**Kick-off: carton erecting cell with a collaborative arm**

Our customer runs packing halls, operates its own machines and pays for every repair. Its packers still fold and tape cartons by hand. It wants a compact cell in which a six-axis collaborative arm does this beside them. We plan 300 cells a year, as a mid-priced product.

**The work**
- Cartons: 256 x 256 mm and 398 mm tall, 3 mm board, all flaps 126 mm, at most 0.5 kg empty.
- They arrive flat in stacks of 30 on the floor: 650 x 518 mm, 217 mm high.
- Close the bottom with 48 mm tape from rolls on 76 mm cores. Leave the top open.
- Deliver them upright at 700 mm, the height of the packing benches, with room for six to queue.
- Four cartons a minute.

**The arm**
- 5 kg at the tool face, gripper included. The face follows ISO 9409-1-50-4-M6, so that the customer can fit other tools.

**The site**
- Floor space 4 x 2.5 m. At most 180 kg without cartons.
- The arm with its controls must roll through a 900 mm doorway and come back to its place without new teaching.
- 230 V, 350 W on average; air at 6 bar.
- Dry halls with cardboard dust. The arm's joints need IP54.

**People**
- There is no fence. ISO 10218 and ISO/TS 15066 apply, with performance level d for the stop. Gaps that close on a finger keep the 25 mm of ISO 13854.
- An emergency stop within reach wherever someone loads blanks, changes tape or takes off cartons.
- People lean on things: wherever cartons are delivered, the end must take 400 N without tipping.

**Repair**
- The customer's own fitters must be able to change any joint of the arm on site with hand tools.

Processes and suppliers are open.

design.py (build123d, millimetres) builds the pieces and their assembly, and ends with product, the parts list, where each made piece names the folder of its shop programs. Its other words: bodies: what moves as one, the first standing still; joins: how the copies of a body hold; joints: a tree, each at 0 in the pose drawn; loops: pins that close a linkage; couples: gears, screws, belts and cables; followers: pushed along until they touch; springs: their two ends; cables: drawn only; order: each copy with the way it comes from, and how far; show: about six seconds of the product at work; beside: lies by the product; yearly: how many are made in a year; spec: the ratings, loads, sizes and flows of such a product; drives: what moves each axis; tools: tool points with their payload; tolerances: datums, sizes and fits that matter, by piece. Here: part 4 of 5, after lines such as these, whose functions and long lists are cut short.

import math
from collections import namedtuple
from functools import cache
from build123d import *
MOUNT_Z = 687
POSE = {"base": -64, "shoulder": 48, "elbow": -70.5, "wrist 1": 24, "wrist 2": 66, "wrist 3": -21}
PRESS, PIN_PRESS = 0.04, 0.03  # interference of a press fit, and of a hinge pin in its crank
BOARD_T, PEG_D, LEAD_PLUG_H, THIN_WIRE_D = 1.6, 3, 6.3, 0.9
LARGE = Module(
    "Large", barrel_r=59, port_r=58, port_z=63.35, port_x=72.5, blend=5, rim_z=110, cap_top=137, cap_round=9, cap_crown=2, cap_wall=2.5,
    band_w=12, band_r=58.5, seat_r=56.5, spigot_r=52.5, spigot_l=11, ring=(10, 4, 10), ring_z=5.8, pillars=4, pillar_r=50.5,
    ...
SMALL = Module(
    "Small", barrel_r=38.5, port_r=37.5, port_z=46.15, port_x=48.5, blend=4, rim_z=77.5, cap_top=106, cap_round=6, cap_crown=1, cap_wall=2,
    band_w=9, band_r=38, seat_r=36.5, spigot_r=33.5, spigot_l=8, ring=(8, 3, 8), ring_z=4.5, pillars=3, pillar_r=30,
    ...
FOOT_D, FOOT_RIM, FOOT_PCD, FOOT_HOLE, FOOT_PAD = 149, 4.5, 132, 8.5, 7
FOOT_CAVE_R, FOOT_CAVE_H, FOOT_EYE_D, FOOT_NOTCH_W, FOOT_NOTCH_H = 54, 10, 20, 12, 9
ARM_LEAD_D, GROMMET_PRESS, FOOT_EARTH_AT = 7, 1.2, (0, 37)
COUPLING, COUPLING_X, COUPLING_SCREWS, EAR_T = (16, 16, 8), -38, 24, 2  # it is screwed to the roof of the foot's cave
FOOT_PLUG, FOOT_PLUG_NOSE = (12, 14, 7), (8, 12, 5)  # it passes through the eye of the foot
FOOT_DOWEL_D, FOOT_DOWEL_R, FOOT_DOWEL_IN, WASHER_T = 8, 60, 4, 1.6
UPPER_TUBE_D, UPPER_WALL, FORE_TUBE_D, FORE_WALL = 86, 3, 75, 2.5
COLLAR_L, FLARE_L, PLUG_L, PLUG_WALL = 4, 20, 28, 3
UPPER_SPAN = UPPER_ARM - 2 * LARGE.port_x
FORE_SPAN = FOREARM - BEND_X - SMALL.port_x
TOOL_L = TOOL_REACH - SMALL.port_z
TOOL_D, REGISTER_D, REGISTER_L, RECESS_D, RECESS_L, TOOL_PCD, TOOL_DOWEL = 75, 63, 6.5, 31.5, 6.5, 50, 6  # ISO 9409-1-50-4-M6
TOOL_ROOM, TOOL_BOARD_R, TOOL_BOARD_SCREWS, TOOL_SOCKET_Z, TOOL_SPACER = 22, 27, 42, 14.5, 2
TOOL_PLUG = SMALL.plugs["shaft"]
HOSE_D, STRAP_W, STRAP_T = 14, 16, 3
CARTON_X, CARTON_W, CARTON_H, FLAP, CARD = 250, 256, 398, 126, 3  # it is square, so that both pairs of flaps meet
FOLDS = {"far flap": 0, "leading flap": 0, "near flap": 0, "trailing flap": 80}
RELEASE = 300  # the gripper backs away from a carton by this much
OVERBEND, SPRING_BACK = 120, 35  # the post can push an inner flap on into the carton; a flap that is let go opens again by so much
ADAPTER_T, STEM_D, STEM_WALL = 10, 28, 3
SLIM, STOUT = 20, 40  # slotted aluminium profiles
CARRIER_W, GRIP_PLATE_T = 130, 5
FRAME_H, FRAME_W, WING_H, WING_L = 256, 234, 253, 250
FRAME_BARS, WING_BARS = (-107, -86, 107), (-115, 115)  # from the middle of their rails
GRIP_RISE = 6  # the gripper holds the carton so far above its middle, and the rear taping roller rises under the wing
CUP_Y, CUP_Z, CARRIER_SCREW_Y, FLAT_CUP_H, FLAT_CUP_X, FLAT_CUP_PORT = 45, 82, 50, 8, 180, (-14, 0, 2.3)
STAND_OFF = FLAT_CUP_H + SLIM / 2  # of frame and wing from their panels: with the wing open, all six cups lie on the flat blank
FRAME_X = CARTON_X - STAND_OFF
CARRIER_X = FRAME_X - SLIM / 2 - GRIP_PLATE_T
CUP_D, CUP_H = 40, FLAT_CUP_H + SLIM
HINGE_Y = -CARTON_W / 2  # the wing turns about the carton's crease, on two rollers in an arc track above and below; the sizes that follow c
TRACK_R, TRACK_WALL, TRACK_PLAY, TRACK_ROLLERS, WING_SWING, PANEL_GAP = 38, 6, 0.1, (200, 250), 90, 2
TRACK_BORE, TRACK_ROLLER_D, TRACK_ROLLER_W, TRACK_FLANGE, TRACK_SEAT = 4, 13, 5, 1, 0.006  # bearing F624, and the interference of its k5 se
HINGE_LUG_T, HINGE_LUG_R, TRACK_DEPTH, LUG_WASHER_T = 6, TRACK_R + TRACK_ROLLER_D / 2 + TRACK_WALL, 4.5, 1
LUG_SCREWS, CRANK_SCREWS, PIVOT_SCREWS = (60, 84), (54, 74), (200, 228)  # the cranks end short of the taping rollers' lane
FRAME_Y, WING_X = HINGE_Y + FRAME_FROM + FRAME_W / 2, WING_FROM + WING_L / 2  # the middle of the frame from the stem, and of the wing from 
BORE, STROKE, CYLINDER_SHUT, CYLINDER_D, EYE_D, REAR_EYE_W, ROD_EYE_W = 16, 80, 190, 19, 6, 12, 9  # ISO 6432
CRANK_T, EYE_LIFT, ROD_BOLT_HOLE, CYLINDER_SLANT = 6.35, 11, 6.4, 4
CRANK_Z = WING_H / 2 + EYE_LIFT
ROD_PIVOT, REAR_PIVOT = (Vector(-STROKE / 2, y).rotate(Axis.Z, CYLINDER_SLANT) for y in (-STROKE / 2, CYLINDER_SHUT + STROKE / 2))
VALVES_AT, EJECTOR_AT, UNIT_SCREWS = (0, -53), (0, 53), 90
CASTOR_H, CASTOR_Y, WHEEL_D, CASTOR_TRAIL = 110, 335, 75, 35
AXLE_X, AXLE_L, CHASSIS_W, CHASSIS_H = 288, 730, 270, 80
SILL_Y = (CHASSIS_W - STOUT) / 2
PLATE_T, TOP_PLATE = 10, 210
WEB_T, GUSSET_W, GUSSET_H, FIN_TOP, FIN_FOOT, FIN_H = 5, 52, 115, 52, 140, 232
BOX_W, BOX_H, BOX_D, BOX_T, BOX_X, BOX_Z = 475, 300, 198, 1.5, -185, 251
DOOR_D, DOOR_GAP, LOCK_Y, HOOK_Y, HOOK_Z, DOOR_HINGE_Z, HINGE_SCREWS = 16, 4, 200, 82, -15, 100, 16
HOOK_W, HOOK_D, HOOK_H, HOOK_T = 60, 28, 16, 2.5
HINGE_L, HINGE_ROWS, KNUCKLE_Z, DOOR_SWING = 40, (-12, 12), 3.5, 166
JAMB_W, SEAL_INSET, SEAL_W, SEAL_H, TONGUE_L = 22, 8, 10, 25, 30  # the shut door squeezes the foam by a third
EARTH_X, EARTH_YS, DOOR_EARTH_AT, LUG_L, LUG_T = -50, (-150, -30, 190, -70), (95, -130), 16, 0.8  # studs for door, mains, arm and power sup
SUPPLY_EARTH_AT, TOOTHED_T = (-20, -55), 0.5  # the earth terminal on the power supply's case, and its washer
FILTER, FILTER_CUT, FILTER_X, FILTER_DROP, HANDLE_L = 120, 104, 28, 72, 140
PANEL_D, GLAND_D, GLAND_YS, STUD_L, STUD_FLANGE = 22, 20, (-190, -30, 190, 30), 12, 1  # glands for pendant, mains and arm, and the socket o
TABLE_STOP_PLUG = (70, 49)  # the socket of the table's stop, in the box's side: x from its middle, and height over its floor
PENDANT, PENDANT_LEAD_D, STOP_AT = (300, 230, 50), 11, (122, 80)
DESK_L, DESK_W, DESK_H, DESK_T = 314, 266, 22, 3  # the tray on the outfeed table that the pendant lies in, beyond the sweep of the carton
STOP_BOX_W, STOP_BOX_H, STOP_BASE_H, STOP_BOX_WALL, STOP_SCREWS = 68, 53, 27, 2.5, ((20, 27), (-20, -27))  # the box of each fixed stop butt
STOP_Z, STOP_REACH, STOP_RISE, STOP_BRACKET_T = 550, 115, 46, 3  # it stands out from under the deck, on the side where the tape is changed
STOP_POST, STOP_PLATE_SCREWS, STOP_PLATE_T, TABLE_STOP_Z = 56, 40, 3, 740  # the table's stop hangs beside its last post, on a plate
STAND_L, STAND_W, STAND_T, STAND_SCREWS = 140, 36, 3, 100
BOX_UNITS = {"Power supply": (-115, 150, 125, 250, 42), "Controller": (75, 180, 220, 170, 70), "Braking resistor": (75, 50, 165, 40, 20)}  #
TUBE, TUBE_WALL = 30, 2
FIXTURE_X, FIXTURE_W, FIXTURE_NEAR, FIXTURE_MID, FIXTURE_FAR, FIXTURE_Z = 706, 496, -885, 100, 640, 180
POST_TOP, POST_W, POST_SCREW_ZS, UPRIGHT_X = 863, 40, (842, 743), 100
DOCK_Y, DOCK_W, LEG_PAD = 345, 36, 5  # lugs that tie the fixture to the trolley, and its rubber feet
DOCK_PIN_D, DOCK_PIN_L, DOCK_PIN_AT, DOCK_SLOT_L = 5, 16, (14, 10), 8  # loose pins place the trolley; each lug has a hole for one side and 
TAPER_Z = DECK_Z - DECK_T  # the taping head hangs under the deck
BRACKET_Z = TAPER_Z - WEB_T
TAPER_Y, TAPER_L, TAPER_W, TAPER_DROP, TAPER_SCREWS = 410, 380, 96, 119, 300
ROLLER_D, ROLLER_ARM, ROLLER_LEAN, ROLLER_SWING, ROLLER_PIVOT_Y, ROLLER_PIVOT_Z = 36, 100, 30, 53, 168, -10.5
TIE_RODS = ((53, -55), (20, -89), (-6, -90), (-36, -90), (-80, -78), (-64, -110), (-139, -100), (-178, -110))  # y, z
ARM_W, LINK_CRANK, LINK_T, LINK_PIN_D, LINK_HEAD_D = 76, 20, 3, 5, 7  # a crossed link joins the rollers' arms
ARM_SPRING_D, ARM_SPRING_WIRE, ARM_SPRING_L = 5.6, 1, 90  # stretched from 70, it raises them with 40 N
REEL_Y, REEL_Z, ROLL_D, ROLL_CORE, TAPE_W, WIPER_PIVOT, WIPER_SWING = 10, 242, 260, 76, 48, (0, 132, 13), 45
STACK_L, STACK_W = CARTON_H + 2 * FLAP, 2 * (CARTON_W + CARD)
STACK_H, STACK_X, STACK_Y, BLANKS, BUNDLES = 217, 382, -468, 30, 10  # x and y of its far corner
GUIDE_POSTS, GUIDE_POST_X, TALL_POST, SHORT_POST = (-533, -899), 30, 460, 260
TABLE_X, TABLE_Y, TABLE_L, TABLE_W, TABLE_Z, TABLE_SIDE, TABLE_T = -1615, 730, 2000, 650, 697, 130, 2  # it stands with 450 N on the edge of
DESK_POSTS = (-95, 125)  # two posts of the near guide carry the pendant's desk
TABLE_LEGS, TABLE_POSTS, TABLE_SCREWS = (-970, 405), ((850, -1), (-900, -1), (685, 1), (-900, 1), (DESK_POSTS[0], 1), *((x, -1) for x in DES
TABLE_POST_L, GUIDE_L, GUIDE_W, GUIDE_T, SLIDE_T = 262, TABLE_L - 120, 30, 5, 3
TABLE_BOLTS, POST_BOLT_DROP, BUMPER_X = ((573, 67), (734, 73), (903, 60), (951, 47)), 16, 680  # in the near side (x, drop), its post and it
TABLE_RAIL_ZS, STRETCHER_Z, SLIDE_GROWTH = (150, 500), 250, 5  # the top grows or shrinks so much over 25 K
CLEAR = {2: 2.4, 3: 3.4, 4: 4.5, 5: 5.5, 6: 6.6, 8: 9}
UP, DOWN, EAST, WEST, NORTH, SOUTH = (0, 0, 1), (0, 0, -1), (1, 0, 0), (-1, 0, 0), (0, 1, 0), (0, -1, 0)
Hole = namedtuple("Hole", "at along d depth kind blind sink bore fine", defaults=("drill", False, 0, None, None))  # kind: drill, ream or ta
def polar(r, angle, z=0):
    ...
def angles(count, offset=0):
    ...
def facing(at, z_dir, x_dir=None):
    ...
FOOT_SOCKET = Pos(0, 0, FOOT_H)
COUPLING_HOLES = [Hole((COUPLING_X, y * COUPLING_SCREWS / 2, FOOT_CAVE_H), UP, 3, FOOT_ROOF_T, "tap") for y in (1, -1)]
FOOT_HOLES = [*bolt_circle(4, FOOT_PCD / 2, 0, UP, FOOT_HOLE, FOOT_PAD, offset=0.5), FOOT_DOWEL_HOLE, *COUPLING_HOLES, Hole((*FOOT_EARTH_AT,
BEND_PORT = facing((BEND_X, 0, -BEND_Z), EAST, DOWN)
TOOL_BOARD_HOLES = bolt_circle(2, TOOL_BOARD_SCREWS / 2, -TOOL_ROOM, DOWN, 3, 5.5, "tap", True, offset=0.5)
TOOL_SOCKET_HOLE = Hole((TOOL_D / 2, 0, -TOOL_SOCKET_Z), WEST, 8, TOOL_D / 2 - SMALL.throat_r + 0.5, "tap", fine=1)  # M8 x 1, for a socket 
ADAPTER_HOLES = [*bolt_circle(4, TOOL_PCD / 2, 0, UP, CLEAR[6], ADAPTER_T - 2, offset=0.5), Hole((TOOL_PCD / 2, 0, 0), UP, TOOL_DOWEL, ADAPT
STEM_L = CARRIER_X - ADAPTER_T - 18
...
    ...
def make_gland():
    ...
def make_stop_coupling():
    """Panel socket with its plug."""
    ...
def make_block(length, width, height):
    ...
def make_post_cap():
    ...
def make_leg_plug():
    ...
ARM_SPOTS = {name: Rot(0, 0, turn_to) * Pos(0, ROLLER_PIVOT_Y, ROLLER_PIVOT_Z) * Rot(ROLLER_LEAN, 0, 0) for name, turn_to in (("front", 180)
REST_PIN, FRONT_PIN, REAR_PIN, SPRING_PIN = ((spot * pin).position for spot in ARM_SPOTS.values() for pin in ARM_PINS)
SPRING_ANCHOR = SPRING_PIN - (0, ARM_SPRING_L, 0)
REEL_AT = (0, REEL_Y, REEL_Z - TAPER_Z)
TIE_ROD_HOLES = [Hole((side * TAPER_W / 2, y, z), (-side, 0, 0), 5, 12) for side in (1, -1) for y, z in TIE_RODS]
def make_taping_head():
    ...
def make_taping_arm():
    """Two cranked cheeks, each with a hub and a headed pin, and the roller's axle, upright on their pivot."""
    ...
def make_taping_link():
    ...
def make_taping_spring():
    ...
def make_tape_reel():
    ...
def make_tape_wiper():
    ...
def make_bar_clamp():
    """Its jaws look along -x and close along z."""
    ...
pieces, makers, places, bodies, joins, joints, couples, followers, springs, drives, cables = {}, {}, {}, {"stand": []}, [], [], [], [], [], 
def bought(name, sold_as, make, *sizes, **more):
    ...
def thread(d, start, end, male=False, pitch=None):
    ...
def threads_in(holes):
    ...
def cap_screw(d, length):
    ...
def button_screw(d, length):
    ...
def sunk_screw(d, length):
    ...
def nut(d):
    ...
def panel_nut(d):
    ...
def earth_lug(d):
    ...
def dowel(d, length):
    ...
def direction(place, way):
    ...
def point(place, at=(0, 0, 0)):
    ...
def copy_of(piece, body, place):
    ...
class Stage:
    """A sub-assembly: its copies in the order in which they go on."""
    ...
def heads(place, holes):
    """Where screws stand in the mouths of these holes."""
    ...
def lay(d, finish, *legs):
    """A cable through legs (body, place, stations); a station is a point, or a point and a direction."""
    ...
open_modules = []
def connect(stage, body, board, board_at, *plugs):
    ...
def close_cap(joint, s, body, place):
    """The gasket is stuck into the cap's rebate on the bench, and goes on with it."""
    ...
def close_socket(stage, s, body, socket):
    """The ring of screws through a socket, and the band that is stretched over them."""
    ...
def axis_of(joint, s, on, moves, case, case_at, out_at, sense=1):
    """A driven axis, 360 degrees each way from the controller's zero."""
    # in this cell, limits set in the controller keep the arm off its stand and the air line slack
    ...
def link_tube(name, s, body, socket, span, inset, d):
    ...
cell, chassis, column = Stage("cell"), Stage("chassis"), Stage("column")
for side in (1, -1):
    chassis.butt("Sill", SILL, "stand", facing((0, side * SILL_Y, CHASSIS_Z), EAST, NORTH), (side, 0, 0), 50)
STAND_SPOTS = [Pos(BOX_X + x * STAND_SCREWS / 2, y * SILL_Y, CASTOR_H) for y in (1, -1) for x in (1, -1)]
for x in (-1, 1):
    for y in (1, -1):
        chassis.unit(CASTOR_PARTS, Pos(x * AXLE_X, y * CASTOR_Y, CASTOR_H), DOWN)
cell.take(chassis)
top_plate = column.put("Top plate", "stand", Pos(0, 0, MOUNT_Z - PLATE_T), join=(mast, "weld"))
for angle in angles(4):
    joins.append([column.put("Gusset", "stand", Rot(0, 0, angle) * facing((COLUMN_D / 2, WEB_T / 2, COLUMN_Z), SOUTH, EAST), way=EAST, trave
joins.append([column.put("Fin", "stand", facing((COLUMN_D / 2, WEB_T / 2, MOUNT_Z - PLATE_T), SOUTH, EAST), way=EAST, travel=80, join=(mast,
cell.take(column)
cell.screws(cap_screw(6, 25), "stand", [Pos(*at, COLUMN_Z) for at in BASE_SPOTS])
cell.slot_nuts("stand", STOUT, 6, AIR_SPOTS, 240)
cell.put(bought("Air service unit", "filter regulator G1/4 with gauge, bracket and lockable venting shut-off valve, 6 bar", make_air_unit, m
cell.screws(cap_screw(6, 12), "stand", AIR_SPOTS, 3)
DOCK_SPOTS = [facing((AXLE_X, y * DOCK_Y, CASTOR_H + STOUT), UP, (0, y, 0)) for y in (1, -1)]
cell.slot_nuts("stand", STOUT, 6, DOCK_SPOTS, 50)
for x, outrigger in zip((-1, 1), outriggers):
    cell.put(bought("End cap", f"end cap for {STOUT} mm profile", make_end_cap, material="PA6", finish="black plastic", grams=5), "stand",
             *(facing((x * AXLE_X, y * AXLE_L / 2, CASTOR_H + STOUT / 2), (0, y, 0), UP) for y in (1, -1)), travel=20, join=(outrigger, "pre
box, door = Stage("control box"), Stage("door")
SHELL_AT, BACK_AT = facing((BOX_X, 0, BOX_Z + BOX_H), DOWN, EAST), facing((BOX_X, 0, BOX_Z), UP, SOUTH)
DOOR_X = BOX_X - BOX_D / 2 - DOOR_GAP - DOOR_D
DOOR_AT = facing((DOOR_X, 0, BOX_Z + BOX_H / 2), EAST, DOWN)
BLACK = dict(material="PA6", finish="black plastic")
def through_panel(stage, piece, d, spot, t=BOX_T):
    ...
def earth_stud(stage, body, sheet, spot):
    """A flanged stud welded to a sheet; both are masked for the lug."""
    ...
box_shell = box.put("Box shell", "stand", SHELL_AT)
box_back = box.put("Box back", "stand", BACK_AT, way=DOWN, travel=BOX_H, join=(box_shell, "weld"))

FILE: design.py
joins.append([box.put("Door jamb", "stand", DOOR_AT * Pos(0, 0, DOOR_D + DOOR_GAP - BOX_T), way=DOWN, join=(box_shell, "weld")), box_back, "weld"])
EARTH_SPOTS = [earth_stud(box, "stand", box_back, Pos(BOX_X + EARTH_X, y, BOX_Z) * Rot(0, 0, turn_to)) for y, turn_to in zip(EARTH_YS, (-90, 0, 0, 0))]
box.put(bought("Box handle", f"bridge handle {HANDLE_L}, M6", make_handle, **BLACK, grams=70, threads=[thread(6, (x * HANDLE_L / 2, 0, 0), (x * HANDLE_L / 2, 0, 13)) for x in (1, -1)]),
        "stand", facing(SHELL_AT.position, UP, NORTH))
box.screws(cap_screw(6, 12), "stand", [SHELL_AT * Pos(0, y * HANDLE_L / 2, 0) for y in (1, -1)], BOX_T, 45)
for y in GLAND_YS[:3]:
    through_panel(box, bought("Cable gland", "cable gland M20 x 1.5, gripping 7 to 13", make_gland, **BLACK, grams=12, threads=[thread(GLAND_D, (0, 0, 0), (0, 0, -9), True, 1.5)]), GLAND_D, facing((BOX_X, y, BOX_Z), DOWN))
STOP_PLUGS = [facing((BOX_X, GLAND_YS[3], BOX_Z), DOWN), facing((BOX_X + TABLE_STOP_PLUG[0], BOX_W / 2, BOX_Z + TABLE_STOP_PLUG[1]), NORTH)]  # of the stops at fixture and table
for spot in STOP_PLUGS:
    through_panel(box, bought("Stop coupling", "panel socket M20 x 1.5 with locking plug, 4 poles, 24 V", make_stop_coupling, **BLACK, grams=20, threads=[thread(GLAND_D, (0, 0, 0), (0, 0, -9), True, 1.5)]), GLAND_D, spot)
UNIT_X = BOX_X + BOX_D / 2 - BOX_T
for name, sold_as, grams in (("Power supply", "enclosed power supply 100-240 V, fused and switched, 48 V 12.5 A and 24 V 4 A, with an M4 earth terminal", 1600),
                             ("Controller", "robot controller 24 V with RS-485, two-channel stop inputs, 48 V contactors with pre-charge, 10 A arm fuse and brake chopper", 1900),
                             ("Braking resistor", "braking resistor 5 ohm 200 W", 280)):
    y, z, width, height, _ = BOX_UNITS[name]
    spot = facing((UNIT_X, y, BOX_Z + z), WEST, SOUTH)
    box.put(bought(name, sold_as, make_box_unit, name, material="aluminium", finish="aluminium", grams=grams, threads=threads_in(unit_holes(name))), "stand", spot, travel=BOX_D)
    box.screws(button_screw(4, 8), "stand", [spot * Pos(*at) * Rot(180, 0, 0) for at in unit_screws(width, height)], BOX_T)
SUPPLY_EARTH = places["Power supply"][0] * facing(unit_holes("Power supply")[-1].at, UP, SOUTH) * Pos(0, 0, TOOTHED_T)
box.screws(bought("Toothed washer M4", "toothed lock washer DIN 6797 A 4.3", make_ring, 4.3, 8, TOOTHED_T, material="spring steel", finish="zinc steel", grams=0.1), "stand", [SUPPLY_EARTH], -TOOTHED_T)
box.screws(earth_lug(4), "stand", [SUPPLY_EARTH])
box.screws(button_screw(4, 8), "stand", [SUPPLY_EARTH], LUG_T)
for name, sold_as, depth, side in (("Filter fan", "filter fan 120, 24 V 3 W, snap-in", 45, 1), ("Outlet filter", "outlet filter 120, snap-in", 16, -1)):
    box.put(bought(name, sold_as, make_filter, depth, material="ABS", finish="#2c2d30 plastic", grams=6 * depth), "stand", SHELL_AT * facing((FILTER_X, side * BOX_W / 2, FILTER_DROP), (0, side, 0), EAST),
            travel=55, join=(box_shell, "snap"))
cell.put("Box stand", "stand", *(facing((BOX_X, y * (SILL_Y - STAND_HOLE_Z), (BOX_Z + CASTOR_H) / 2), (0, y, 0), EAST) for y in (1, -1)), travel=60)
cell.screws(cap_screw(6, 12), "stand", STAND_SPOTS, STAND_T)
cell.take(box, UP, 60)
cell.screws(cap_screw(6, 12), "stand", STAND_SPOTS, BOX_Z + BOX_T - CASTOR_H, 45)
cell.put(nut(6), "stand", *(spot * Pos(0, 0, BOX_Z - STAND_T - CASTOR_H) * Rot(180, 0, 0) for spot in STAND_SPOTS), travel=20)
leaf = door.put("Box door", "door", DOOR_AT)
door.put("Pendant hook", "door", *(facing((DOOR_X - HOOK_D / 2, y * HOOK_Y, BOX_Z + BOX_H / 2 + HOOK_Z), UP, NORTH) for y in (1, -1)), way=NORTH, join=(leaf, "weld"))
DOOR_EARTH = earth_stud(door, "door", leaf, DOOR_AT * Pos(*DOOR_EARTH_AT) * Rot(0, 0, -90))
LOCK, LOCK_AT, TONGUE_Z = "quarter-turn latch M22 with slotted spindle and tongue", DOOR_AT * facing((0, LOCK_Y, 0), DOWN, NORTH), -DOOR_D - DOOR_GAP - 4
lock = door.unit([(bought("Lock housing", LOCK, make_lock_housing, **BLACK, grams=12, threads=[thread(PANEL_D, (0, 0, 0), (0, 0, -18), True, 1.5)]), "door"),
                  (bought("Lock spindle", LOCK, make_lock_spindle, material="zinc", finish="black paint", grams=18, threads=[thread(6, (0, 0, TONGUE_Z + 0.5), (0, 0, TONGUE_Z + 10.5))]), "door lock")], LOCK_AT)
door.put(panel_nut(PANEL_D), "door", LOCK_AT * facing((0, 0, -BOX_T), DOWN))
door.put(bought("Lock tongue", LOCK, make_lock_tongue, material="steel", finish="zinc steel", grams=19), "door lock", LOCK_AT * Pos(0, 0, TONGUE_Z), way=DOWN)
door.screws(button_screw(6, 8), "door lock", [LOCK_AT * facing((0, 0, TONGUE_Z), DOWN)])
door.put(bought("Door seal", f"self-adhesive soft EPDM foam strip {SEAL_W} x {SEAL_H}", make_door_seal, material="foam", finish="black rubber", grams=40), "door", DOOR_AT * Pos(0, 0, BOX_T), join=(leaf, "glue"))
cell.steps += [{"group": door.name, "steps": door.steps}, {"put": ["@door"], "path": [[0, -16, 0], [-60, 0, 0]]}]  # it is hung open and then latched
HINGE_SPOTS = [facing((BOX_X - (BOX_D + DOOR_GAP) / 2, -BOX_W / 2, BOX_Z + BOX_H / 2 + z * DOOR_HINGE_Z), SOUTH, EAST) for z in (1, -1)]
for spot in HINGE_SPOTS:
    cell.unit([(bought(name, f"surface hinge {HINGE_L} x {HINGE_SCREWS + 10}", make_hinge_leaf, side, material="steel", finish="black paint", grams=11), body)
               for name, side, body in (("Box hinge leaf", 1, "stand"), ("Door hinge leaf", -1, "door"))], spot)
for side, body in ((1, "stand"), (-1, "door")):
    cell.screws(bought("Tapping screw", "TAPPING 2.9x9.5", make_tapping_screw), body, [spot * Pos(side * HINGE_SCREWS / 2, y, 0) for spot in HINGE_SPOTS for y in HINGE_ROWS], 2)
joints += [{"name": "door", "type": "hinge", "on": "stand", "moves": "door", "at": point(HINGE_SPOTS[0], (0, 0, KNUCKLE_Z)), "axis": list(UP), "range": [0, DOOR_SWING], "after": {"door lock": 90}, "holds_by": "hand"},
           {"name": "door lock", "type": "hinge", "on": "door", "moves": "door lock", "at": point(LOCK_AT), "axis": direction(LOCK_AT, UP), "range": [0, 90], "holds_by": lock}]  # the seal's push on the tongue keeps it set
PLUG_AT = facing((BOX_X + 35, -130, BOX_Z + BOX_H), UP, EAST)
cell.put(bought("Arm connector", "keyed in-line connector, 4 poles and earth, 48 V 20 A", make_block, 64, 32, 26, material="PA6", finish="white plastic", grams=90), "stand", PLUG_AT, join=(box_shell, "rests"))

# ---------------------------------------------------------------- the arm, built on the bench from the base joint outward
# With gripper and carton, wrist 1 holds up to 11 N m and the shoulder about 74: for moments over their gears' rated torque, and under half their peak
arm, FOOT_AT = Stage("arm"), Pos(0, 0, MOUNT_Z)
BASE_OUT = FOOT_AT * FOOT_SOCKET
BASE = BASE_OUT * Rot(0, 0, POSE["base"] - 90)
arm.take(axis_of("base", LARGE, "stand", "turret", "turret", BASE, BASE_OUT), UP, 30)

SHOULDER_OUT = BASE * LARGE.port
SHOULDER = SHOULDER_OUT * Rot(0, 0, POSE["shoulder"] - 90)
arm.take(axis_of("shoulder", LARGE, "turret", "upper arm", "upper arm", SHOULDER, SHOULDER_OUT), UP, 30, SHOULDER_OUT)
close_socket(arm, LARGE, "turret", SHOULDER_OUT)

UPPER_AT = SHOULDER * LARGE.port
ELBOW_PORT = link_tube("Upper tube", LARGE, "upper arm", UPPER_AT, UPPER_SPAN, COLLAR_L + FLARE_L, UPPER_TUBE_D)
ELBOW = ELBOW_PORT * LARGE.port.inverse()
ELBOW_OUT = ELBOW * Rot(0, 0, 180 + POSE["elbow"])
arm.take(axis_of("elbow", LARGE, "upper arm", "forearm", "upper arm", ELBOW, ELBOW_OUT), DOWN, 30, ELBOW_PORT)
close_socket(arm, LARGE, "upper arm", ELBOW_PORT)
arm.put("Elbow bend", "forearm", ELBOW_OUT, way=DOWN, travel=30)
close_socket(arm, LARGE, "forearm", ELBOW_OUT)

FORE_AT = ELBOW_OUT * BEND_PORT
WRIST_PORT = link_tube("Forearm tube", SMALL, "forearm", FORE_AT, FORE_SPAN, COLLAR_L, FORE_TUBE_D)
WRIST_1 = WRIST_PORT * SMALL.port.inverse()
WRIST_1_OUT = WRIST_1 * Rot(0, 0, 90 - POSE["wrist 1"])
WRIST_2 = WRIST_1_OUT * SMALL.port.inverse()
WRIST_2_OUT = WRIST_2 * Rot(0, 0, 90 + POSE["wrist 2"])
WRIST_3 = WRIST_2_OUT * SMALL.port.inverse()
WRIST_3_OUT = WRIST_3 * Rot(0, 0, -POSE["wrist 3"])
wrist_1 = axis_of("wrist 1", SMALL, "forearm", "wrist link 1", "forearm", WRIST_1, WRIST_1_OUT, -1)
wrist_2 = axis_of("wrist 2", SMALL, "wrist link 1", "wrist link 2", "wrist link 1", WRIST_2, WRIST_2_OUT)
wrist_3 = axis_of("wrist 3", SMALL, "wrist link 2", "tool", "wrist link 2", WRIST_3, WRIST_3_OUT, -1)

tool_end = Stage("tool end")
tool_flange = tool_end.put("Tool flange", "tool", WRIST_3_OUT)
tool_end.screws(bought("Board spacer", "nylon spacer 3.2 x 6 x 2", make_ring, 3.2, 6, TOOL_SPACER, material="PA6", finish="white plastic", grams=0.1), "tool", heads(WRIST_3_OUT, TOOL_BOARD_HOLES))
tool_circuit, TOOL_BOARD_AT = Stage("tool circuit"), WRIST_3_OUT * Pos(0, 0, TOOL_SPACER - TOOL_ROOM)
connect(tool_circuit, "tool", tool_circuit.put("Tool board", "tool", TOOL_BOARD_AT), TOOL_BOARD_AT, TOOL_PLUG)
tool_end.take(tool_circuit, UP, 40, WRIST_3_OUT)
tool_end.screws(cap_screw(3, 8), "tool", heads(WRIST_3_OUT, TOOL_BOARD_HOLES), TOOL_SPACER + BOARD_T)
tool_end.screws(bought("Tool socket", "M8 x 1 panel socket, 8 poles, keyed, 24 V 1.5 A", make_tool_socket, material="brass", finish="nickel", grams=5,
                       threads=[thread(8, (0, 0, 0), (0, 0, -8), True, TOOL_SOCKET_HOLE.fine)]), "tool", heads(WRIST_3_OUT, [TOOL_SOCKET_HOLE]))
wrist_3.take(tool_end, DOWN, 25, WRIST_3_OUT)  # on the bench, where no housing stands before its screws
close_socket(wrist_3, SMALL, "tool", WRIST_3_OUT)
for module, body, socket in ((wrist_1, "forearm", WRIST_PORT), (wrist_2, "wrist link 1", WRIST_1_OUT), (wrist_3, "wrist link 2", WRIST_2_OUT)):
    arm.take(module, DOWN, 25, socket)
    close_socket(arm, SMALL, body, socket)
for module in open_modules:  # each lead has gone in through its neighbour's port and is plugged in from above, before the caps go on
    close_cap(*module)

# the foot goes on last, over the base joint's lead, whose plug is then pushed home from the open underside
foot, FOOT_EARTH, COUPLING_AT = Stage("foot"), FOOT_AT * facing(FOOT_HOLES[-1].at, DOWN, WEST), FOOT_AT * facing((COUPLING_X, 0, FOOT_CAVE_H), DOWN, EAST)
FOOT_BOLTS, FOOT_PLUG_AT = [FOOT_AT * Rot(0, 0, a) * Pos(FOOT_PCD / 2, 0, 0) for a in angles(4, 0.5)], COUPLING_AT * Pos(COUPLING[0] / 2, 0, COUPLING[2] / 2)
FOOT_CONNECTOR, NYLON = "keyed, latching wire-to-wire connector pair with fixing ears, 4 poles, 48 V 15 A", dict(material="PA6", finish="white plastic")
foot.put("Foot", "stand", FOOT_AT)
foot.put(bought("Foot coupling", FOOT_CONNECTOR, make_foot_coupling, **NYLON, grams=3), "stand", COUPLING_AT)
foot.screws(cap_screw(3, 6), "stand", heads(FOOT_AT, COUPLING_HOLES), EAR_T)
foot.put(earth_lug(4), "stand", FOOT_EARTH)
foot.screws(cap_screw(4, 6), "stand", [FOOT_EARTH], LUG_T)
foot.put(bought("Lead grommet", f"cord grip grommet for a {FOOT_NOTCH_W} mm notch, {ARM_LEAD_D} mm cable, EPDM", make_lead_grommet, material="rubber", finish="black rubber", grams=3), "stand", FOOT_AT, way=DOWN)
foot.screws(bought("Hexagon bolt M8x30", "ISO4017 M8x30", make_hexagon_bolt, 8, 30, 13, 5.3), "stand", FOOT_BOLTS, FOOT_PAD, 55)
arm.take(foot, DOWN, 30)
close_socket(arm, LARGE, "stand", BASE_OUT)
arm.steps.append({"put": [copy_of(bought("Foot plug", FOOT_CONNECTOR, make_foot_plug, **NYLON, grams=2), "stand", FOOT_PLUG_AT)], "path": [[FOOT_PLUG_NOSE[0] + 2, 0, 0], [0, 0, -40]]})
cell.put(dowel(FOOT_DOWEL_D, 12), "stand", *(FOOT_AT * Pos(0, y * FOOT_DOWEL_R, FOOT_DOWEL_IN - 12) for y in (1, -1)), join=(top_plate, "press"))
cell.take(arm)
FOOT_NUTS = [spot * facing((0, 0, -PLATE_T), DOWN, NORTH) for spot in FOOT_BOLTS]  # the shoulder overhangs the heads, so the bolts are tightened from below
for spot, angle in zip(FOOT_NUTS, angles(4, 0.5)):
    for name, grip in ((bought("Washer M8", "ISO7089 M8", make_ring, 8.4, 16, WASHER_T), 0), (bought("Nut M8", "ISO4032 M8", make_nut, 8, 13, 6.8), WASHER_T)):
        cell.steps.append({"put": [copy_of(name, "stand", spot * Pos(0, 0, grip))], "path": [[0, 0, -25], point(Pos(polar(TOP_PLATE, angle)))]})
for name, finish, d, body, socket, zs in (("Upper hose strap", "black", UPPER_TUBE_D, "upper arm", UPPER_AT, (200,)), ("White hose strap", "white", UPPER_TUBE_D, "upper arm", UPPER_AT, (100, 148)),
                                          ("Forearm hose strap", "black", FORE_TUBE_D, "forearm", FORE_AT, (145,))):
    for z in zs:
        strap = cell.wrap(bought(name, f"hook-and-loop strap {STRAP_W} wide, {finish}, for {d} mm", make_ring, d, d + 2 * STRAP_T, STRAP_W, material="fabric", finish=f"{finish} plastic", grams=8), body, socket * Pos(0, 0, z), "wound")
        joins.append([strap, "Upper tube-1" if body == "upper arm" else "Forearm tube-1", "tie"])  # the straps also take a turn round the air line

# ---------------------------------------------------------------- gripper
TOOL = WRIST_3_OUT * facing((0, 0, -TOOL_L), EAST, DOWN)
gripper, frame, wing = Stage("gripper"), Stage("gripper frame"), Stage("wing")
ADAPTER_AT, CARRIER_AT, HINGE_AT = TOOL * facing((0, 0, 0), EAST, UP), TOOL * facing((CARRIER_X, 0, 0), EAST, NORTH), TOOL * Pos(CARTON_X, HINGE_Y, 0)
adapter = gripper.put("Tool adapter", "tool", ADAPTER_AT)
stem = gripper.put("Stem", "tool", ADAPTER_AT * Pos(0, 0, CARRIER_X - STEM_L), join=(adapter, "weld"))  # TIG
carrier = gripper.put("Carrier", "tool", CARRIER_AT, join=(stem, "weld"))  # stem and adapter are masked when it is coated
gripper.put(dowel(TOOL_DOWEL, 12), "tool", ADAPTER_AT * Pos(TOOL_PCD / 2, 0, -6), way=DOWN, join=(adapter, "press"))

frame.put("Frame rail", "tool", TOOL * facing((FRAME_X, FRAME_Y, (SLIM - FRAME_H) / 2), NORTH, UP))
for y in FRAME_BARS:
    frame.butt("Frame bar", FRAME_BAR, "tool", TOOL * Pos(FRAME_X, FRAME_Y + y, 0), NORTH, FRAME_W)
frame.put("Frame rail", "tool", TOOL * facing((FRAME_X, FRAME_Y, (FRAME_H - SLIM) / 2), NORTH, UP), travel=FRAME_W + 10)
FRAME_SPOTS = [TOOL * facing((FRAME_X - SLIM / 2, y, z), WEST, NORTH) for y, z in CARRIER_SPOTS]
LUG_SPOTS, PIVOT_SPOTS = ([HINGE_AT * facing((-STAND_OFF, y, z * FRAME_H / 2), (0, 0, z), way) for z in (1, -1) for y in ys] for ys, way in ((LUG_SCREWS, SOUTH), (PIVOT_SCREWS, NORTH)))
frame.slot_nuts("tool", SLIM, 5, [*FRAME_SPOTS, *LUG_SPOTS, *PIVOT_SPOTS], 190)
for z in (1, -1):
    frame.put("Pivot block", "tool", HINGE_AT * Pos(0, 0, (z * (FRAME_H + CRANK_T) - CRANK_T) / 2), way=(0, 0, z))
frame.screws(button_screw(5, 12), "tool", PIVOT_SPOTS, CRANK_T)
gripper.take(frame, EAST, 30, TOOL)
gripper.screws(button_screw(5, 10), "tool", FRAME_SPOTS, GRIP_PLATE_T)
RUBBER = dict(material="rubber NBR on a brass stem", finish="black rubber")
gripper.screws(bought("Frame cup", f"flat suction cup {CUP_D} with cleats, 42 N, on a long hollow M8 stem with push-in port 4", make_frame_cup, **RUBBER, grams=26,
                      threads=[thread(8, (0, 0, 0), (0, 0, -11), True)]), "tool", heads(CARRIER_AT, CARRIER_HOLES[:4]))
gripper.screws(nut(8), "tool", [TOOL * facing((CARRIER_X, *at), WEST, NORTH) for at in CUP_SPOTS])
# without power the wing's valve centres, shuts off the supply and vents both ends of the cylinders, so that the wing goes slack; the vacuum stays on and keeps the carton
VALVES = "manifold with a two-coil 5/3 solenoid valve, exhaust centre, a 2 bar regulator on one of its ports, two normally open 3/2 valves, 24 V 1 W a coil, throttles, twin push-in ports"
gripper.put(bought("Valve block", VALVES, make_valve_block, material="aluminium", finish="#38383a plastic", grams=260), "tool", TOOL * facing((CARRIER_X, *VALVES_AT), WEST, NORTH))
gripper.put(bought("Ejector", "two-channel vacuum ejector 75 Nl/min with four and two push-in ports, silencer and vacuum switch 24 V", make_ejector, material="aluminium", finish="#1c1e2c plastic", grams=190),
            "tool", TOOL * facing((CARRIER_X, *EJECTOR_AT), WEST, NORTH))
gripper.screws(cap_screw(4, 16), "tool", [TOOL * facing((CARRIER_X, *at), WEST) for at in UNIT_SPOTS], 11)

RAIL_ZS = [z * (WING_H - SLIM) / 2 for z in (1, -1)]
wing.put("Wing rail", "wing", HINGE_AT * facing((WING_X, -STAND_OFF, RAIL_ZS[1]), EAST, UP))
for x in WING_BARS:
    wing.butt("Wing bar", WING_BAR, "wing", HINGE_AT * Pos(WING_X + x, -STAND_OFF, 0), EAST, WING_L)
WING_CUP_SPOTS = [HINGE_AT * facing((FLAT_CUP_X, -FLAT_CUP_H, z), NORTH, EAST) for z in RAIL_ZS]
CRANK_SPOTS = [HINGE_AT * facing((x, -STAND_OFF, z * WING_H / 2), (0, 0, z), EAST) for z in (1, -1) for x in CRANK_SCREWS]
wing.put("Wing rail", "wing", HINGE_AT * facing((WING_X, -STAND_OFF, RAIL_ZS[0]), EAST, UP), travel=WING_L + 10)
wing.slot_nuts("wing", SLIM, 5, CRANK_SPOTS + WING_CUP_SPOTS, WING_L)
wing.screws(bought("Flat cup", "flat suction cup 20 with cleats, on a blind M5 stem, with side nipple for 4 mm hose", make_flat_cup, **RUBBER, grams=4, threads=[thread(5, (0, 0, 0), (0, 0, -5), True)]),
            "wing", WING_CUP_SPOTS)  # they take hold of the flat blank, and keep their place on the panel as it is folded
gripper.take(wing, SOUTH, 40, TOOL)
spacer = bought("Eye spacer", f"steel spacer {EYE_D + 0.1} x 10 x {EYE_LIFT}", make_ring, EYE_D + 0.1, 10, EYE_LIFT, material="steel", finish="zinc steel", grams=3)
gripper.screws(spacer, "wing", CRANK_SPOTS)

# a cylinder behind each frame rail turns the wing; the rod eyes' threads set it square, and the rollers' flanges carry its weight
CYLINDER, HINGE_AXIS = f"air cylinder ISO 6432, {BORE} x {STROKE}, double acting, with push-in elbows and a spherical rod eye", direction(TOOL, UP)
TRACK_BEARING, BEARING_STEEL = f"flanged ball bearing F624, {TRACK_BORE} x {TRACK_ROLLER_D} x {TRACK_ROLLER_W}", dict(material="bearing steel", finish="bright steel")
joints.append({"name": "wing", "type": "hinge", "on": "tool", "moves": "wing", "at": point(HINGE_AT), "axis": HINGE_AXIS, "range": [-WING_SWING, 0]})
cylinders, loops = [], []
for which, lug, z, lug_spots in (("upper", "Hinge lug", 1, LUG_SPOTS[:2]), ("lower", "Lower hinge lug", -1, LUG_SPOTS[2:])):
    hinge, outward, inward, barrel, rod = Stage(f"{which} hinge"), (0, 0, z), (0, 0, -z), f"{which} barrel", f"{which} rod"
    guard_at, roller_spots = HINGE_AT * facing((0, 0, z * GUARD_Z), outward, EAST), [HINGE_AT * facing(polar(TRACK_R, a, z * TRACK_Z), outward) for a in TRACK_ROLLERS]
    crank = hinge.put("Crank", "wing", HINGE_AT * Pos(0, 0, z * (CRANK_Z + CRANK_T / 2) - CRANK_T / 2))
    pins = hinge.put("Hinge pin", "wing", *roller_spots, way=DOWN, join=(crank, "press"))
    hinge.put("Track guard", "tool", guard_at, way=DOWN)
    for k, (pin, spot) in enumerate(zip(pins, roller_spots), 1):
        name = f"{which} track roller {k}"
        rings = hinge.unit([(bought("Track roller inner ring", TRACK_BEARING, make_inner_ring, TRACK_BORE, TRACK_ROLLER_D, TRACK_ROLLER_W, 0.3, **BEARING_STEEL, grams=1), "wing"),
                            (bought("Track roller outer ring", TRACK_BEARING, make_track_roller, **BEARING_STEEL, grams=2.4), name)], spot, DOWN)
        joins.append([rings[0], pin, "press"])
        joints.append({"name": name, "type": "hinge", "on": "wing", "moves": name, "at": point(spot, (0, 0, TRACK_ROLLER_W / 2)), "axis": HINGE_AXIS})
    hinge.put(lug, "tool", guard_at * Pos(0, 0, -HINGE_LUG_T), way=DOWN)
    hinge.screws(sunk_screw(3, 8), "tool", heads(guard_at, GUARD_HOLES))
    gripper.take(hinge, outward, 20, TOOL)
    gripper.screws(bought("Washer M5", "ISO7089 M5", make_ring, 5.3, 10, LUG_WASHER_T), "tool", lug_spots, HINGE_LUG_T)
    gripper.screws(button_screw(5, 12), "tool", lug_spots, HINGE_LUG_T + LUG_WASHER_T)
    rear_seat, rod_seat = (HINGE_AT * facing(at + (0, 0, z * height), inward, ROD_PIVOT - REAR_PIVOT) for at, height in ((REAR_PIVOT, FRAME_H / 2), (ROD_PIVOT, CRANK_Z)))
    rear_eye, rod_eye = rear_seat * Pos(0, 0, REAR_EYE_W / 2), rod_seat * Pos(0, 0, EYE_LIFT + ROD_EYE_W / 2)
    cylinders += [copy_of(bought("Cylinder barrel", CYLINDER, make_cylinder_barrel, material="aluminium", finish="stainless steel", grams=95), barrel, rear_eye),
                  copy_of(bought("Cylinder rod", CYLINDER, make_cylinder_rod, material="stainless steel", finish="bright steel", grams=55), rod, rod_eye)]
    eye_ball = copy_of(bought("Rod eye ball", CYLINDER, make_rod_eye_ball, **BEARING_STEEL, grams=5), "wing", rod_eye)
    gripper.step([*cylinders[-2:], eye_ball], direction(TOOL, WEST), 40)
    gripper.put(spacer, "wing", rod_seat, way=EAST, travel=20)
    # the barrel swings on a shoulder screw with a nut behind the block, both tightened to 1.5 N m; a bolt clamps the rod eye's ball and its spacer to the crank
    gripper.screws(bought("Short shoulder screw", f"shoulder screw {EYE_D} x {REAR_EYE_W}, M5", make_shoulder_screw, REAR_EYE_W, material="alloy steel",
                          finish="blackened steel", grams=6, threads=[thread(5, (0, 0, 0), (0, 0, -9.5), True)]), "tool", [rear_seat], travel=35)
    gripper.screws(bought("Thin nut M5", "ISO4035 M5", make_nut, 5, 8, 2.5), "tool", [rear_seat * Rot(180, 0, 0)], CRANK_T)
    gripper.screws(cap_screw(EYE_D, 35), "wing", [rod_seat], EYE_LIFT + ROD_EYE_W, 40)
    gripper.screws(nut(EYE_D), "wing", [rod_seat * Rot(180, 0, 0)], CRANK_T)
    joints += [{"name": f"{which} cylinder swing", "type": "hinge", "on": "tool", "moves": barrel, "at": point(rear_eye), "axis": HINGE_AXIS, "range": [-4.5, 0.5]},
               {"name": f"{which} cylinder stroke", "type": "slide", "on": barrel, "moves": rod, "at": point(rod_eye), "axis": direction(rod_eye, EAST), "range": [-STROKE, 0]}]
    loops.append({"between": [rod, "wing"], "type": "ball", "at": point(rod_eye), "axis": HINGE_AXIS})
gripper.screws(button_screw(5, 22), "wing", CRANK_SPOTS, EYE_LIFT + CRANK_T)
cell.take(gripper, EAST, 30, TOOL)
cell.screws(cap_screw(6, 16), "tool", [ADAPTER_AT * Pos(h.at) for h in ADAPTER_HOLES[:4]], ADAPTER_T - 2)
# the empty wing opens on 2 bar: 69 N from both rods together, and under the 140 N of ISO/TS 15066 wherever a finger finds room
# it folds with 6 bar on the full pistons, against about 5 N m from creases, ploughs and tape; both cylinders give this together
drives.append({"joint": "wing", "by": cylinders[:2], "rated": 7.5, "peak": 8.7, "speed": 180})

# ---------------------------------------------------------------- folding and taping fixture
fixture, feet = Stage("fixture"), []
RAIL_X, RAIL_Z = (FIXTURE_W - TUBE) / 2, FIXTURE_Z - TUBE / 2
cross = {FIXTURE_MID: fixture.put("Middle tube", "stand", facing((FIXTURE_X, FIXTURE_MID, RAIL_Z), EAST, UP))}
rails = fixture.put("Side tube", "stand", *(facing((FIXTURE_X + x * RAIL_X, (FIXTURE_NEAR + FIXTURE_FAR) / 2, RAIL_Z), NORTH, (x, 0, 0)) for x in (-1, 1)), way=EAST, join=(cross[FIXTURE_MID], "weld"))
for y, way in ((FIXTURE_NEAR, SOUTH), (FIXTURE_FAR, NORTH)):
    cross[y] = fixture.put("End tube", "stand", facing((FIXTURE_X, y, RAIL_Z), EAST, way), way=EAST)
    joins.extend([cross[y], rail, "weld"] for rail in rails)
    for x in (FIXTURE_X - RAIL_X, FIXTURE_X + RAIL_X):
        leg = fixture.put("Fixture leg", "stand", Pos(x, y, LEG_PAD + LEG_L / 2), way=DOWN, join=(cross[y], "weld"))
        feet.append((leg, facing((x, y, LEG_PAD), DOWN)))
dock_lugs = fixture.put("Docking lug", "stand", *(Pos(spot.position) for spot in DOCK_SPOTS), way=WEST, join=(rails[0], "weld"))  # their pin holes and slots are masked when the fixture is painted
post = fixture.put("Folding post", "stand", Pos(FIXTURE_X, FIXTURE_NEAR, FIXTURE_Z + POST_L / 2), join=(cross[FIXTURE_NEAR], "weld"))
for y, xs in ((FIXTURE_FAR, (0,)), (FIXTURE_MID, (-UPRIGHT_X, UPRIGHT_X))):
    uprights = [fixture.put("Upright", "stand", Pos(FIXTURE_X + x, y, FIXTURE_Z + UPRIGHT_L / 2), join=(cross[y], "weld")) for x in xs]
    bracket = fixture.put("Deck bracket", "stand", Pos(FIXTURE_X, y, BRACKET_Z))
    joins.extend([bracket, upright, "weld"] for upright in uprights)
STOP_BRACKET_AT = facing((FIXTURE_X + (STOP_REACH - TUBE) / 2, FIXTURE_FAR + TUBE / 2 + STOP_BRACKET_T, STOP_Z), SOUTH, DOWN)
fixture.put("Stop bracket", "stand", STOP_BRACKET_AT, way=NORTH, travel=120, join=("Upright-1", "weld"))
fixture.put(bought("Post cap", f"domed tube plug {POST_W} x {TUBE}", make_post_cap, material="HDPE", finish="#22355c plastic", grams=12), "stand", Pos(FIXTURE_X, FIXTURE_NEAR, POST_TOP - POST_CAP_H), join=(post, "press"))
fixture.screws(button_screw(4, 8), "stand", heads(places["Folding post"][0], POST_HOLES))
for leg, spot in feet:
    fixture.put(bought("Leg plug", f"non-slip tube plug {TUBE} x {TUBE}", make_leg_plug, material="rubber", finish="black rubber", grams=12), "stand", spot, travel=20, join=(leg, "press"))
STOP_BOX, STOP_BOX_AT = f"box {STOP_BOX_W} x {STOP_BOX_W} x {STOP_BOX_H} for one 22 mm emergency stop, with screwed lid and M20 entry", STOP_BRACKET_AT * STOP_SEAT

fixture.put(bought("Stop box base", STOP_BOX, make_stop_box_half, STOP_BASE_H, [STOP_ENTRY, *(Hole((*at, 0), UP, CLEAR[4], STOP_BOX_WALL) for at in STOP_SCREWS)],
                   material="ABS", finish="grey plastic", grams=30, threads=threads_in([STOP_ENTRY])), "stand", STOP_BOX_AT)
fixture.screws(cap_screw(4, 12), "stand", [STOP_BOX_AT * Pos(*at) for at in STOP_SCREWS], STOP_BOX_WALL, 45)
fixture.screws(nut(4), "stand", [STOP_BOX_AT * facing((*at, 0), DOWN) for at in STOP_SCREWS], STOP_BRACKET_T)
STOP_GLAND = STOP_BOX_AT * facing(STOP_ENTRY.at, SOUTH, EAST)
fixture.screws("Cable gland", "stand", [STOP_GLAND])
stop_lid, STOP_FACE = Stage("stop box lid with button"), STOP_BOX_AT * Pos(0, 0, STOP_BOX_H)
stop_button = bought("Stop button", "emergency stop button 22 mm, two break contacts, 24 V", make_stop_button, material="PA6", finish="red plastic", grams=60, threads=[thread(PANEL_D, (0, 0, 0), (0, 0, -40), True, 1.5)])
stop_lid.put(bought("Stop box lid", STOP_BOX, make_stop_box_half, STOP_BOX_H - STOP_BASE_H, [Hole((0, 0, 0), UP, PANEL_D + 0.4, STOP_BOX_WALL)], material="ABS", finish="yellow plastic", grams=30),
             "stand", STOP_FACE * Rot(180, 0, 0))
through_panel(stop_lid, stop_button, PANEL_D, STOP_FACE, STOP_BOX_WALL)
fixture.take(stop_lid, UP, 40, STOP_BOX_AT)
DECK_AT, TAPER_AT = Pos(FIXTURE_X, 0, TAPER_Z), Pos(FIXTURE_X, TAPER_Y, TAPER_Z)
fixture.put("Deck plate", "stand", DECK_AT)
TAPER = "bottom taping head for 48 mm tape, with sprung rollers, knife, wiper and reel"
taper = copy_of(bought("Taping head", TAPER, make_taping_head, material="steel", finish="#2e3033 paint", grams=3800, threads=threads_in(TIE_ROD_HOLES)), "stand", TAPER_AT)
taper_parts = [taper]


def taping_part(name, piece, on, spot, way, **more):
    taper_parts.append(copy_of(piece, name, TAPER_AT * spot))
    joints.append({"name": name, "type": "hinge", "on": on, "moves": name, "at": point(TAPER_AT * spot), "axis": direction(spot, way), **more})
    return taper_parts[-1]


ZINC = dict(material="steel", finish="zinc steel")
taping_part("wiper", bought("Tape wiper", TAPER, make_tape_wiper, **BLACK, grams=35), "stand", Pos(WIPER_PIVOT) * Rot(WIPER_SWING, 0, 0), WEST,
            range=[0, WIPER_SWING], holds_by="load")  # its torsion spring lies inside its hub
for name, spot in ARM_SPOTS.items():
    taping_part(f"{name} roller", bought("Taping arm", TAPER, make_taping_arm, **ZINC, grams=190), "stand", spot, EAST, range=[0, ROLLER_SWING], holds_by="load")
    taping_part(f"{name} roller spin", bought("Taping roller", TAPER, make_ring, 8.1, ROLLER_D, TAPE_W + 18, material="rubber", finish="#3a3a3c plastic", grams=70),
                f"{name} roller", spot * facing((-TAPE_W / 2 - 9, 0, ROLLER_ARM), EAST), UP)
taping_part("taping link", bought("Taping link", TAPER, make_taping_link, **ZINC, grams=70), "front roller", facing((FRONT_PIN + REAR_PIN) / 2 - (LINK_T / 2, 0, 0), EAST, REAR_PIN - FRONT_PIN), UP,
            at=point(TAPER_AT, FRONT_PIN))
loops.append({"between": ["taping link", "rear roller"], "at": point(TAPER_AT, REAR_PIN), "axis": list(EAST)})
ARM_SPRING_AT = TAPER_AT * facing(SPRING_ANCHOR, NORTH, EAST)
taper_parts.append(copy_of(bought("Taping spring", TAPER, make_taping_spring, material="spring steel", finish="bright steel", grams=6), "stand", ARM_SPRING_AT))
springs.append({"copy": taper_parts[-1], "from": ["stand", point(ARM_SPRING_AT)], "to": ["rear roller", point(ARM_SPRING_AT, (0, 0, ARM_SPRING_L))]})
reel = taping_part("reel", bought("Tape reel", TAPER, make_tape_reel, **BLACK, grams=90), "stand", facing(REEL_AT, EAST), UP)
fixture.step(taper_parts, list(DOWN), 600)
fixture.screws(button_screw(5, 10), "stand", heads(TAPER_AT, TIE_ROD_HOLES))
fixture.screws(sunk_screw(6, 35), "stand", heads(DECK_AT, DECK_HOLES), -DECK_SINK, 45)
fixture.screws(nut(6), "stand", [DECK_AT * facing((*h.at[:2], 0), DOWN) for h in DECK_HOLES], WEB_T)
fixture.put(bought("Tape roll", f"carton tape {TAPE_W} mm x 990 m on a {ROLL_CORE} mm core", make_ring, ROLL_CORE, ROLL_D, TAPE_W, material="PP", finish="#a98d52 plastic", grams=2100),
            "reel", TAPER_AT * Pos(-TAPE_W / 2, 0, 0) * facing(REEL_AT, EAST), travel=75, join=(reel, "press"))
lay(0.6, "#a98d52 plastic", ("stand", TAPER_AT, [(0, REEL_Y - ROLL_D / 2, REEL_AT[2]), (0, TIE_RODS[6][0] - 6, TIE_RODS[6][1]), (0, -132, -25)]),
    ("front roller", TAPER_AT * ARM_SPOTS["front"], [(0, ROLLER_D / 2 + 0.3, ROLLER_ARM)]))  # the tape, from the roll past a guide rod to the front roller
cell.take(fixture, EAST, 300)
for side, dock_lug in zip((1, -1), dock_lugs):  # the pins place the trolley before the screws are tightened
    cell.put("Docking pin", "stand", Pos(AXLE_X + DOCK_PIN_AT[0], side * (DOCK_Y + DOCK_PIN_AT[1]), CASTOR_H + STOUT + WEB_T), join=(dock_lug, "rests"))
cell.screws(cap_screw(6, 16), "stand", DOCK_SPOTS, WEB_T)

# ---------------------------------------------------------------- stack guide, clamped to the fixture
guide = Stage("stack guide")
guide.put("Long floor rail", "stand", facing((GUIDE_X, LONG_RAIL_Y, STOUT / 2), NORTH, UP))
guide.butt("Short floor rail", SHORT_RAIL, "stand", facing((STACK_X - SHORT_RAIL_L / 2, GUIDE_Y, STOUT / 2), EAST, UP), SOUTH, 50)
guide.butt("Tall stack post", TALL_STACK_POST, "stand", Pos(GUIDE_POST_X, GUIDE_Y, STOUT + TALL_POST / 2), WEST, 50)
guide.butt("Tall stack post", TALL_STACK_POST, "stand", Pos(GUIDE_X, GUIDE_POSTS[0], STOUT + TALL_POST / 2), NORTH, 140)
guide.butt("Short stack post", SHORT_STACK_POST, "stand", Pos(GUIDE_X, GUIDE_POSTS[1], STOUT + SHORT_POST / 2), SOUTH, 50)
TIE_SPOTS = [facing((STACK_X + STOUT, GUIDE_POSTS[0], FIXTURE_Z + z), EAST, UP) for z in TIE_SCREWS]
guide.slot_nuts("stand", STOUT, 6, TIE_SPOTS, 300)
tie = guide.put("Tie bracket", "stand", facing((STACK_X + STOUT + TIE[1] / 2, GUIDE_POSTS[0], FIXTURE_Z), UP, NORTH), way=SOUTH)
guide.screws(cap_screw(6, 12), "stand", TIE_SPOTS, TIE[3])
cell.take(guide, WEST, 100)
bar_clamp = bought("Bar clamp", "one-hand bar clamp 150 mm", make_bar_clamp, material="PA6-GF30", finish="#26283a plastic", grams=330)
joins.append([cell.put(bar_clamp, "stand", Pos(FIXTURE_X - RAIL_X, GUIDE_POSTS[0], FIXTURE_Z + TIE[3] - PRESS), way=EAST, join=(tie, "clamp")), rails[0], "clamp"])
spare_clamp = cell.put(bar_clamp, "stand", Pos(470, -1050, 12) * Rot(0, 0, 20) * facing((0, 0, 0), NORTH, EAST), way=SOUTH)

# ---------------------------------------------------------------- outfeed table
table = Stage("outfeed table")
table.put("Table tray", "stand", facing((TABLE_X, TABLE_Y, TABLE_Z), DOWN, EAST))
for x, side, outside in (*((x, side, 1) for x, side in TABLE_POSTS), *((x, side, -1) for x in TABLE_LEGS for side in (1, -1))):
    face_y = TABLE_Y + side * (TABLE_W / 2 - TABLE_T * (outside < 0))
    spots = [facing((TABLE_X + x, face_y, TABLE_Z - z), (0, -side * outside, 0), DOWN) for z in TABLE_SCREWS]
    middle = TABLE_Z - TABLE_SIDE + TABLE_POST_L / 2 if outside > 0 else TABLE_LEG.length / 2
    table.put("Table post" if outside > 0 else "Table leg", "stand", facing((TABLE_X + x, face_y + side * outside * STOUT / 2, middle), UP, (0, side * outside, 0)), way=EAST)
    table.slot_nuts("stand", STOUT, 6, spots, 120 if outside > 0 else TABLE_Z)
    table.screws(cap_screw(6, 12), "stand", spots, TABLE_T)
for x in TABLE_LEGS:
    for z in reversed(TABLE_RAIL_ZS):
        table.butt("Table rail", TABLE_RAIL, "stand", facing((TABLE_X + x, TABLE_Y, z), NORTH, UP), WEST, z + STOUT)
for side in (1, -1):
    table.butt("Table stretcher", TABLE_STRETCHER, "stand", facing((TABLE_X + sum(TABLE_LEGS) / 2, TABLE_Y + side * (TABLE_RAIL_L + STOUT) / 2, STRETCHER_Z), EAST, UP), WEST, STRETCHER_Z + STOUT)
TABLE_AT = Pos(TABLE_X, TABLE_Y, TABLE_Z)
table.put("Table top", "stand", TABLE_AT, travel=150)
table.screws(sunk_screw(3, 10), "stand", heads(TABLE_AT, SLIDE_HOLES))
table.screws(nut(3), "stand", [TABLE_AT * facing((*at, 0), DOWN) for at in SLIDE_SPOTS], TABLE_T)  # those in the slots are only nipped up
BOLT_SPOTS = [TABLE_AT * facing((x, -TABLE_W / 2, -z), SOUTH) for x, z in TABLE_BOLTS]
table.screws(button_screw(6, 12), "stand", BOLT_SPOTS)
table.screws(nut(6), "stand", [spot * Rot(180, 0, 0) for spot in BOLT_SPOTS], TABLE_T)
POST_BOLT = [TABLE_AT * facing((TABLE_POSTS[0][0], -TABLE_W / 2 - STOUT, TABLE_POST_L - TABLE_SIDE - POST_BOLT_DROP), SOUTH, UP)]
table.slot_nuts("stand", STOUT, 6, POST_BOLT, 40)
table.screws(button_screw(6, 12), "stand", POST_BOLT)
TABLE_STOP_AT = TABLE_AT * facing((TABLE_POSTS[1][0] + STOP_POST, -TABLE_W / 2 - STOUT, TABLE_STOP_Z - TABLE_Z), SOUTH, EAST)
STOP_PLATE_SPOTS = [TABLE_STOP_AT * Pos(-STOP_POST, y * STOP_PLATE_SCREWS / 2, 0) * Rot(0, 0, -90) for y in (1, -1)]
table.slot_nuts("stand", STOUT, 6, STOP_PLATE_SPOTS, TABLE_POST_L)
table.put("Stop plate", "stand", TABLE_STOP_AT)
table.screws(cap_screw(6, 12), "stand", STOP_PLATE_SPOTS, STOP_PLATE_T)
table_lid, TABLE_BOX_AT = Stage("table stop box lid with button"), TABLE_STOP_AT * Pos(0, 0, STOP_PLATE_T)
TABLE_STOP_GLAND, TABLE_STOP_FACE = TABLE_BOX_AT * facing(STOP_ENTRY.at, SOUTH, EAST), TABLE_BOX_AT * Pos(0, 0, STOP_BOX_H)
table.put("Stop box base", "stand", TABLE_BOX_AT)
table.screws(cap_screw(4, 12), "stand", [TABLE_BOX_AT * Pos(*at) for at in STOP_SCREWS], STOP_BOX_WALL, 45)
table.screws(nut(4), "stand", [TABLE_BOX_AT * facing((*at, 0), DOWN) for at in STOP_SCREWS], STOP_PLATE_T)
table.screws("Cable gland", "stand", [TABLE_STOP_GLAND])
table_lid.put("Stop box lid", "stand", TABLE_STOP_FACE * Rot(180, 0, 0))
through_panel(table_lid, stop_button, PANEL_D, TABLE_STOP_FACE, STOP_BOX_WALL)
table.take(table_lid, UP, 40, TABLE_BOX_AT)
near_guide, _ = table.put("Table guide", "stand", *(TABLE_AT * Pos(0, side * (TABLE_W + STOUT) / 2, TABLE_POST_L - TABLE_SIDE) for side in (-1, 1)))
table.screws(button_screw(8, 25), "stand", [TABLE_AT * Pos(x, side * (TABLE_W + STOUT) / 2, TABLE_POST_L - TABLE_SIDE) for x, side in TABLE_POSTS[:-len(DESK_POSTS)]], GUIDE_T)
DESK_AT = TABLE_AT * Pos(sum(DESK_POSTS) / 2, -(TABLE_W + DESK_W) / 2, TABLE_POST_L - TABLE_SIDE + GUIDE_T)
desk = table.put("Pendant desk", "stand", DESK_AT)
table.screws(button_screw(8, 25), "stand", [DESK_AT * Pos(*at) for at in DESK_SPOTS], DESK_T, 50)
table.put(bought("Guide bumper", "self-adhesive rubber bumper 40 x 20 x 6", make_block, 40, 20, 6, material="rubber", finish="black rubber", grams=5), "stand",
          TABLE_AT * Pos(BUMPER_X, -(TABLE_W + STOUT) / 2, TABLE_POST_L - TABLE_SIDE + GUIDE_T), join=(near_guide, "glue"))
cell.take(table, WEST, 100)

# the pendant lies where the cartons are taken off, with its stop button 0.9 m above the floor; it lifts out, and its cable reaches the stack
PENDANT_SEAT = DESK_AT * Pos(0, (PENDANT[1] - DESK_W + DESK_L - PENDANT[0]) / 2, DESK_T)
cell.put(bought("Teach pendant", "teach pendant 24 V with touch screen, power button and a 22 mm place for the stop button", make_pendant, material="ABS", finish="#8f9091 plastic", grams=1500,
                threads=[thread(PANEL_D, (*STOP_AT, PENDANT[2]), (*STOP_AT, PENDANT[2] - 42), pitch=1.5)]), "stand", PENDANT_SEAT, join=(desk, "rests"))
cell.screws(stop_button, "stand", [PENDANT_SEAT * Pos(*STOP_AT)], PENDANT[2], 45)

CARDBOARD = dict(material="card", finish="#c49a68 paint", prop=True)
cell.put(bought("Blank stack", f"{BLANKS} flat cartons {STACK_L} x {STACK_W}", make_blank_stack, **CARDBOARD, grams=330 * BLANKS), "stand", Pos(STACK_X - STACK_L / 2, STACK_Y - STACK_W / 2, 0), way=SOUTH, travel=STACK_W)
CARTON, CARTON_AT = f"slotted carton {CARTON_W} x {CARTON_W} x {CARTON_H}", TOOL * Pos(CARTON_X + CARTON_W / 2, 0, -GRIP_RISE)
carton = [copy_of(bought("Carton", CARTON, make_carton, **CARDBOARD, grams=270), "carton", CARTON_AT)]
joints.append({"name": "carton", "type": "slide", "on": "tool", "moves": "carton", "at": point(TOOL, (CARTON_X, 0, 0)), "axis": direction(TOOL, EAST), "range": [0, RELEASE], "loose": True})  # vacuum holds it until the valves let go
INNER_FLAPS, OUTER_FLAPS = ("leading flap", "trailing flap"), ("far flap", "near flap")
CREASES = {flap: Rot(0, 0, side) * Pos((CARTON_W - CARD) / 2, 0, (1.5 if flap in INNER_FLAPS else 0.5) * CARD - CARTON_H / 2) for flap, side in zip(FOLDS, angles(4))}
for flap, fold in FOLDS.items():
    kind, crease = "Inner" if flap in INNER_FLAPS else "Outer", CARTON_AT * CREASES[flap]
    carton.append(copy_of(bought(f"{kind} carton flap", CARTON, make_flap, **CARDBOARD, grams=15), flap, crease * Rot(0, fold, 0)))
    joints.append({"name": flap, "type": "hinge", "on": "carton", "moves": flap, "at": point(crease), "axis": direction(crease, NORTH), "range": [-fold, (90 if kind == "Outer" else OVERBEND) - fold], "holds_by": "load",
                   **({"after": {inner: 90 - FOLDS[inner] for inner in INNER_FLAPS}} if kind == "Outer" else {})})
cell.step(carton, direction(TOOL, UP), 500)
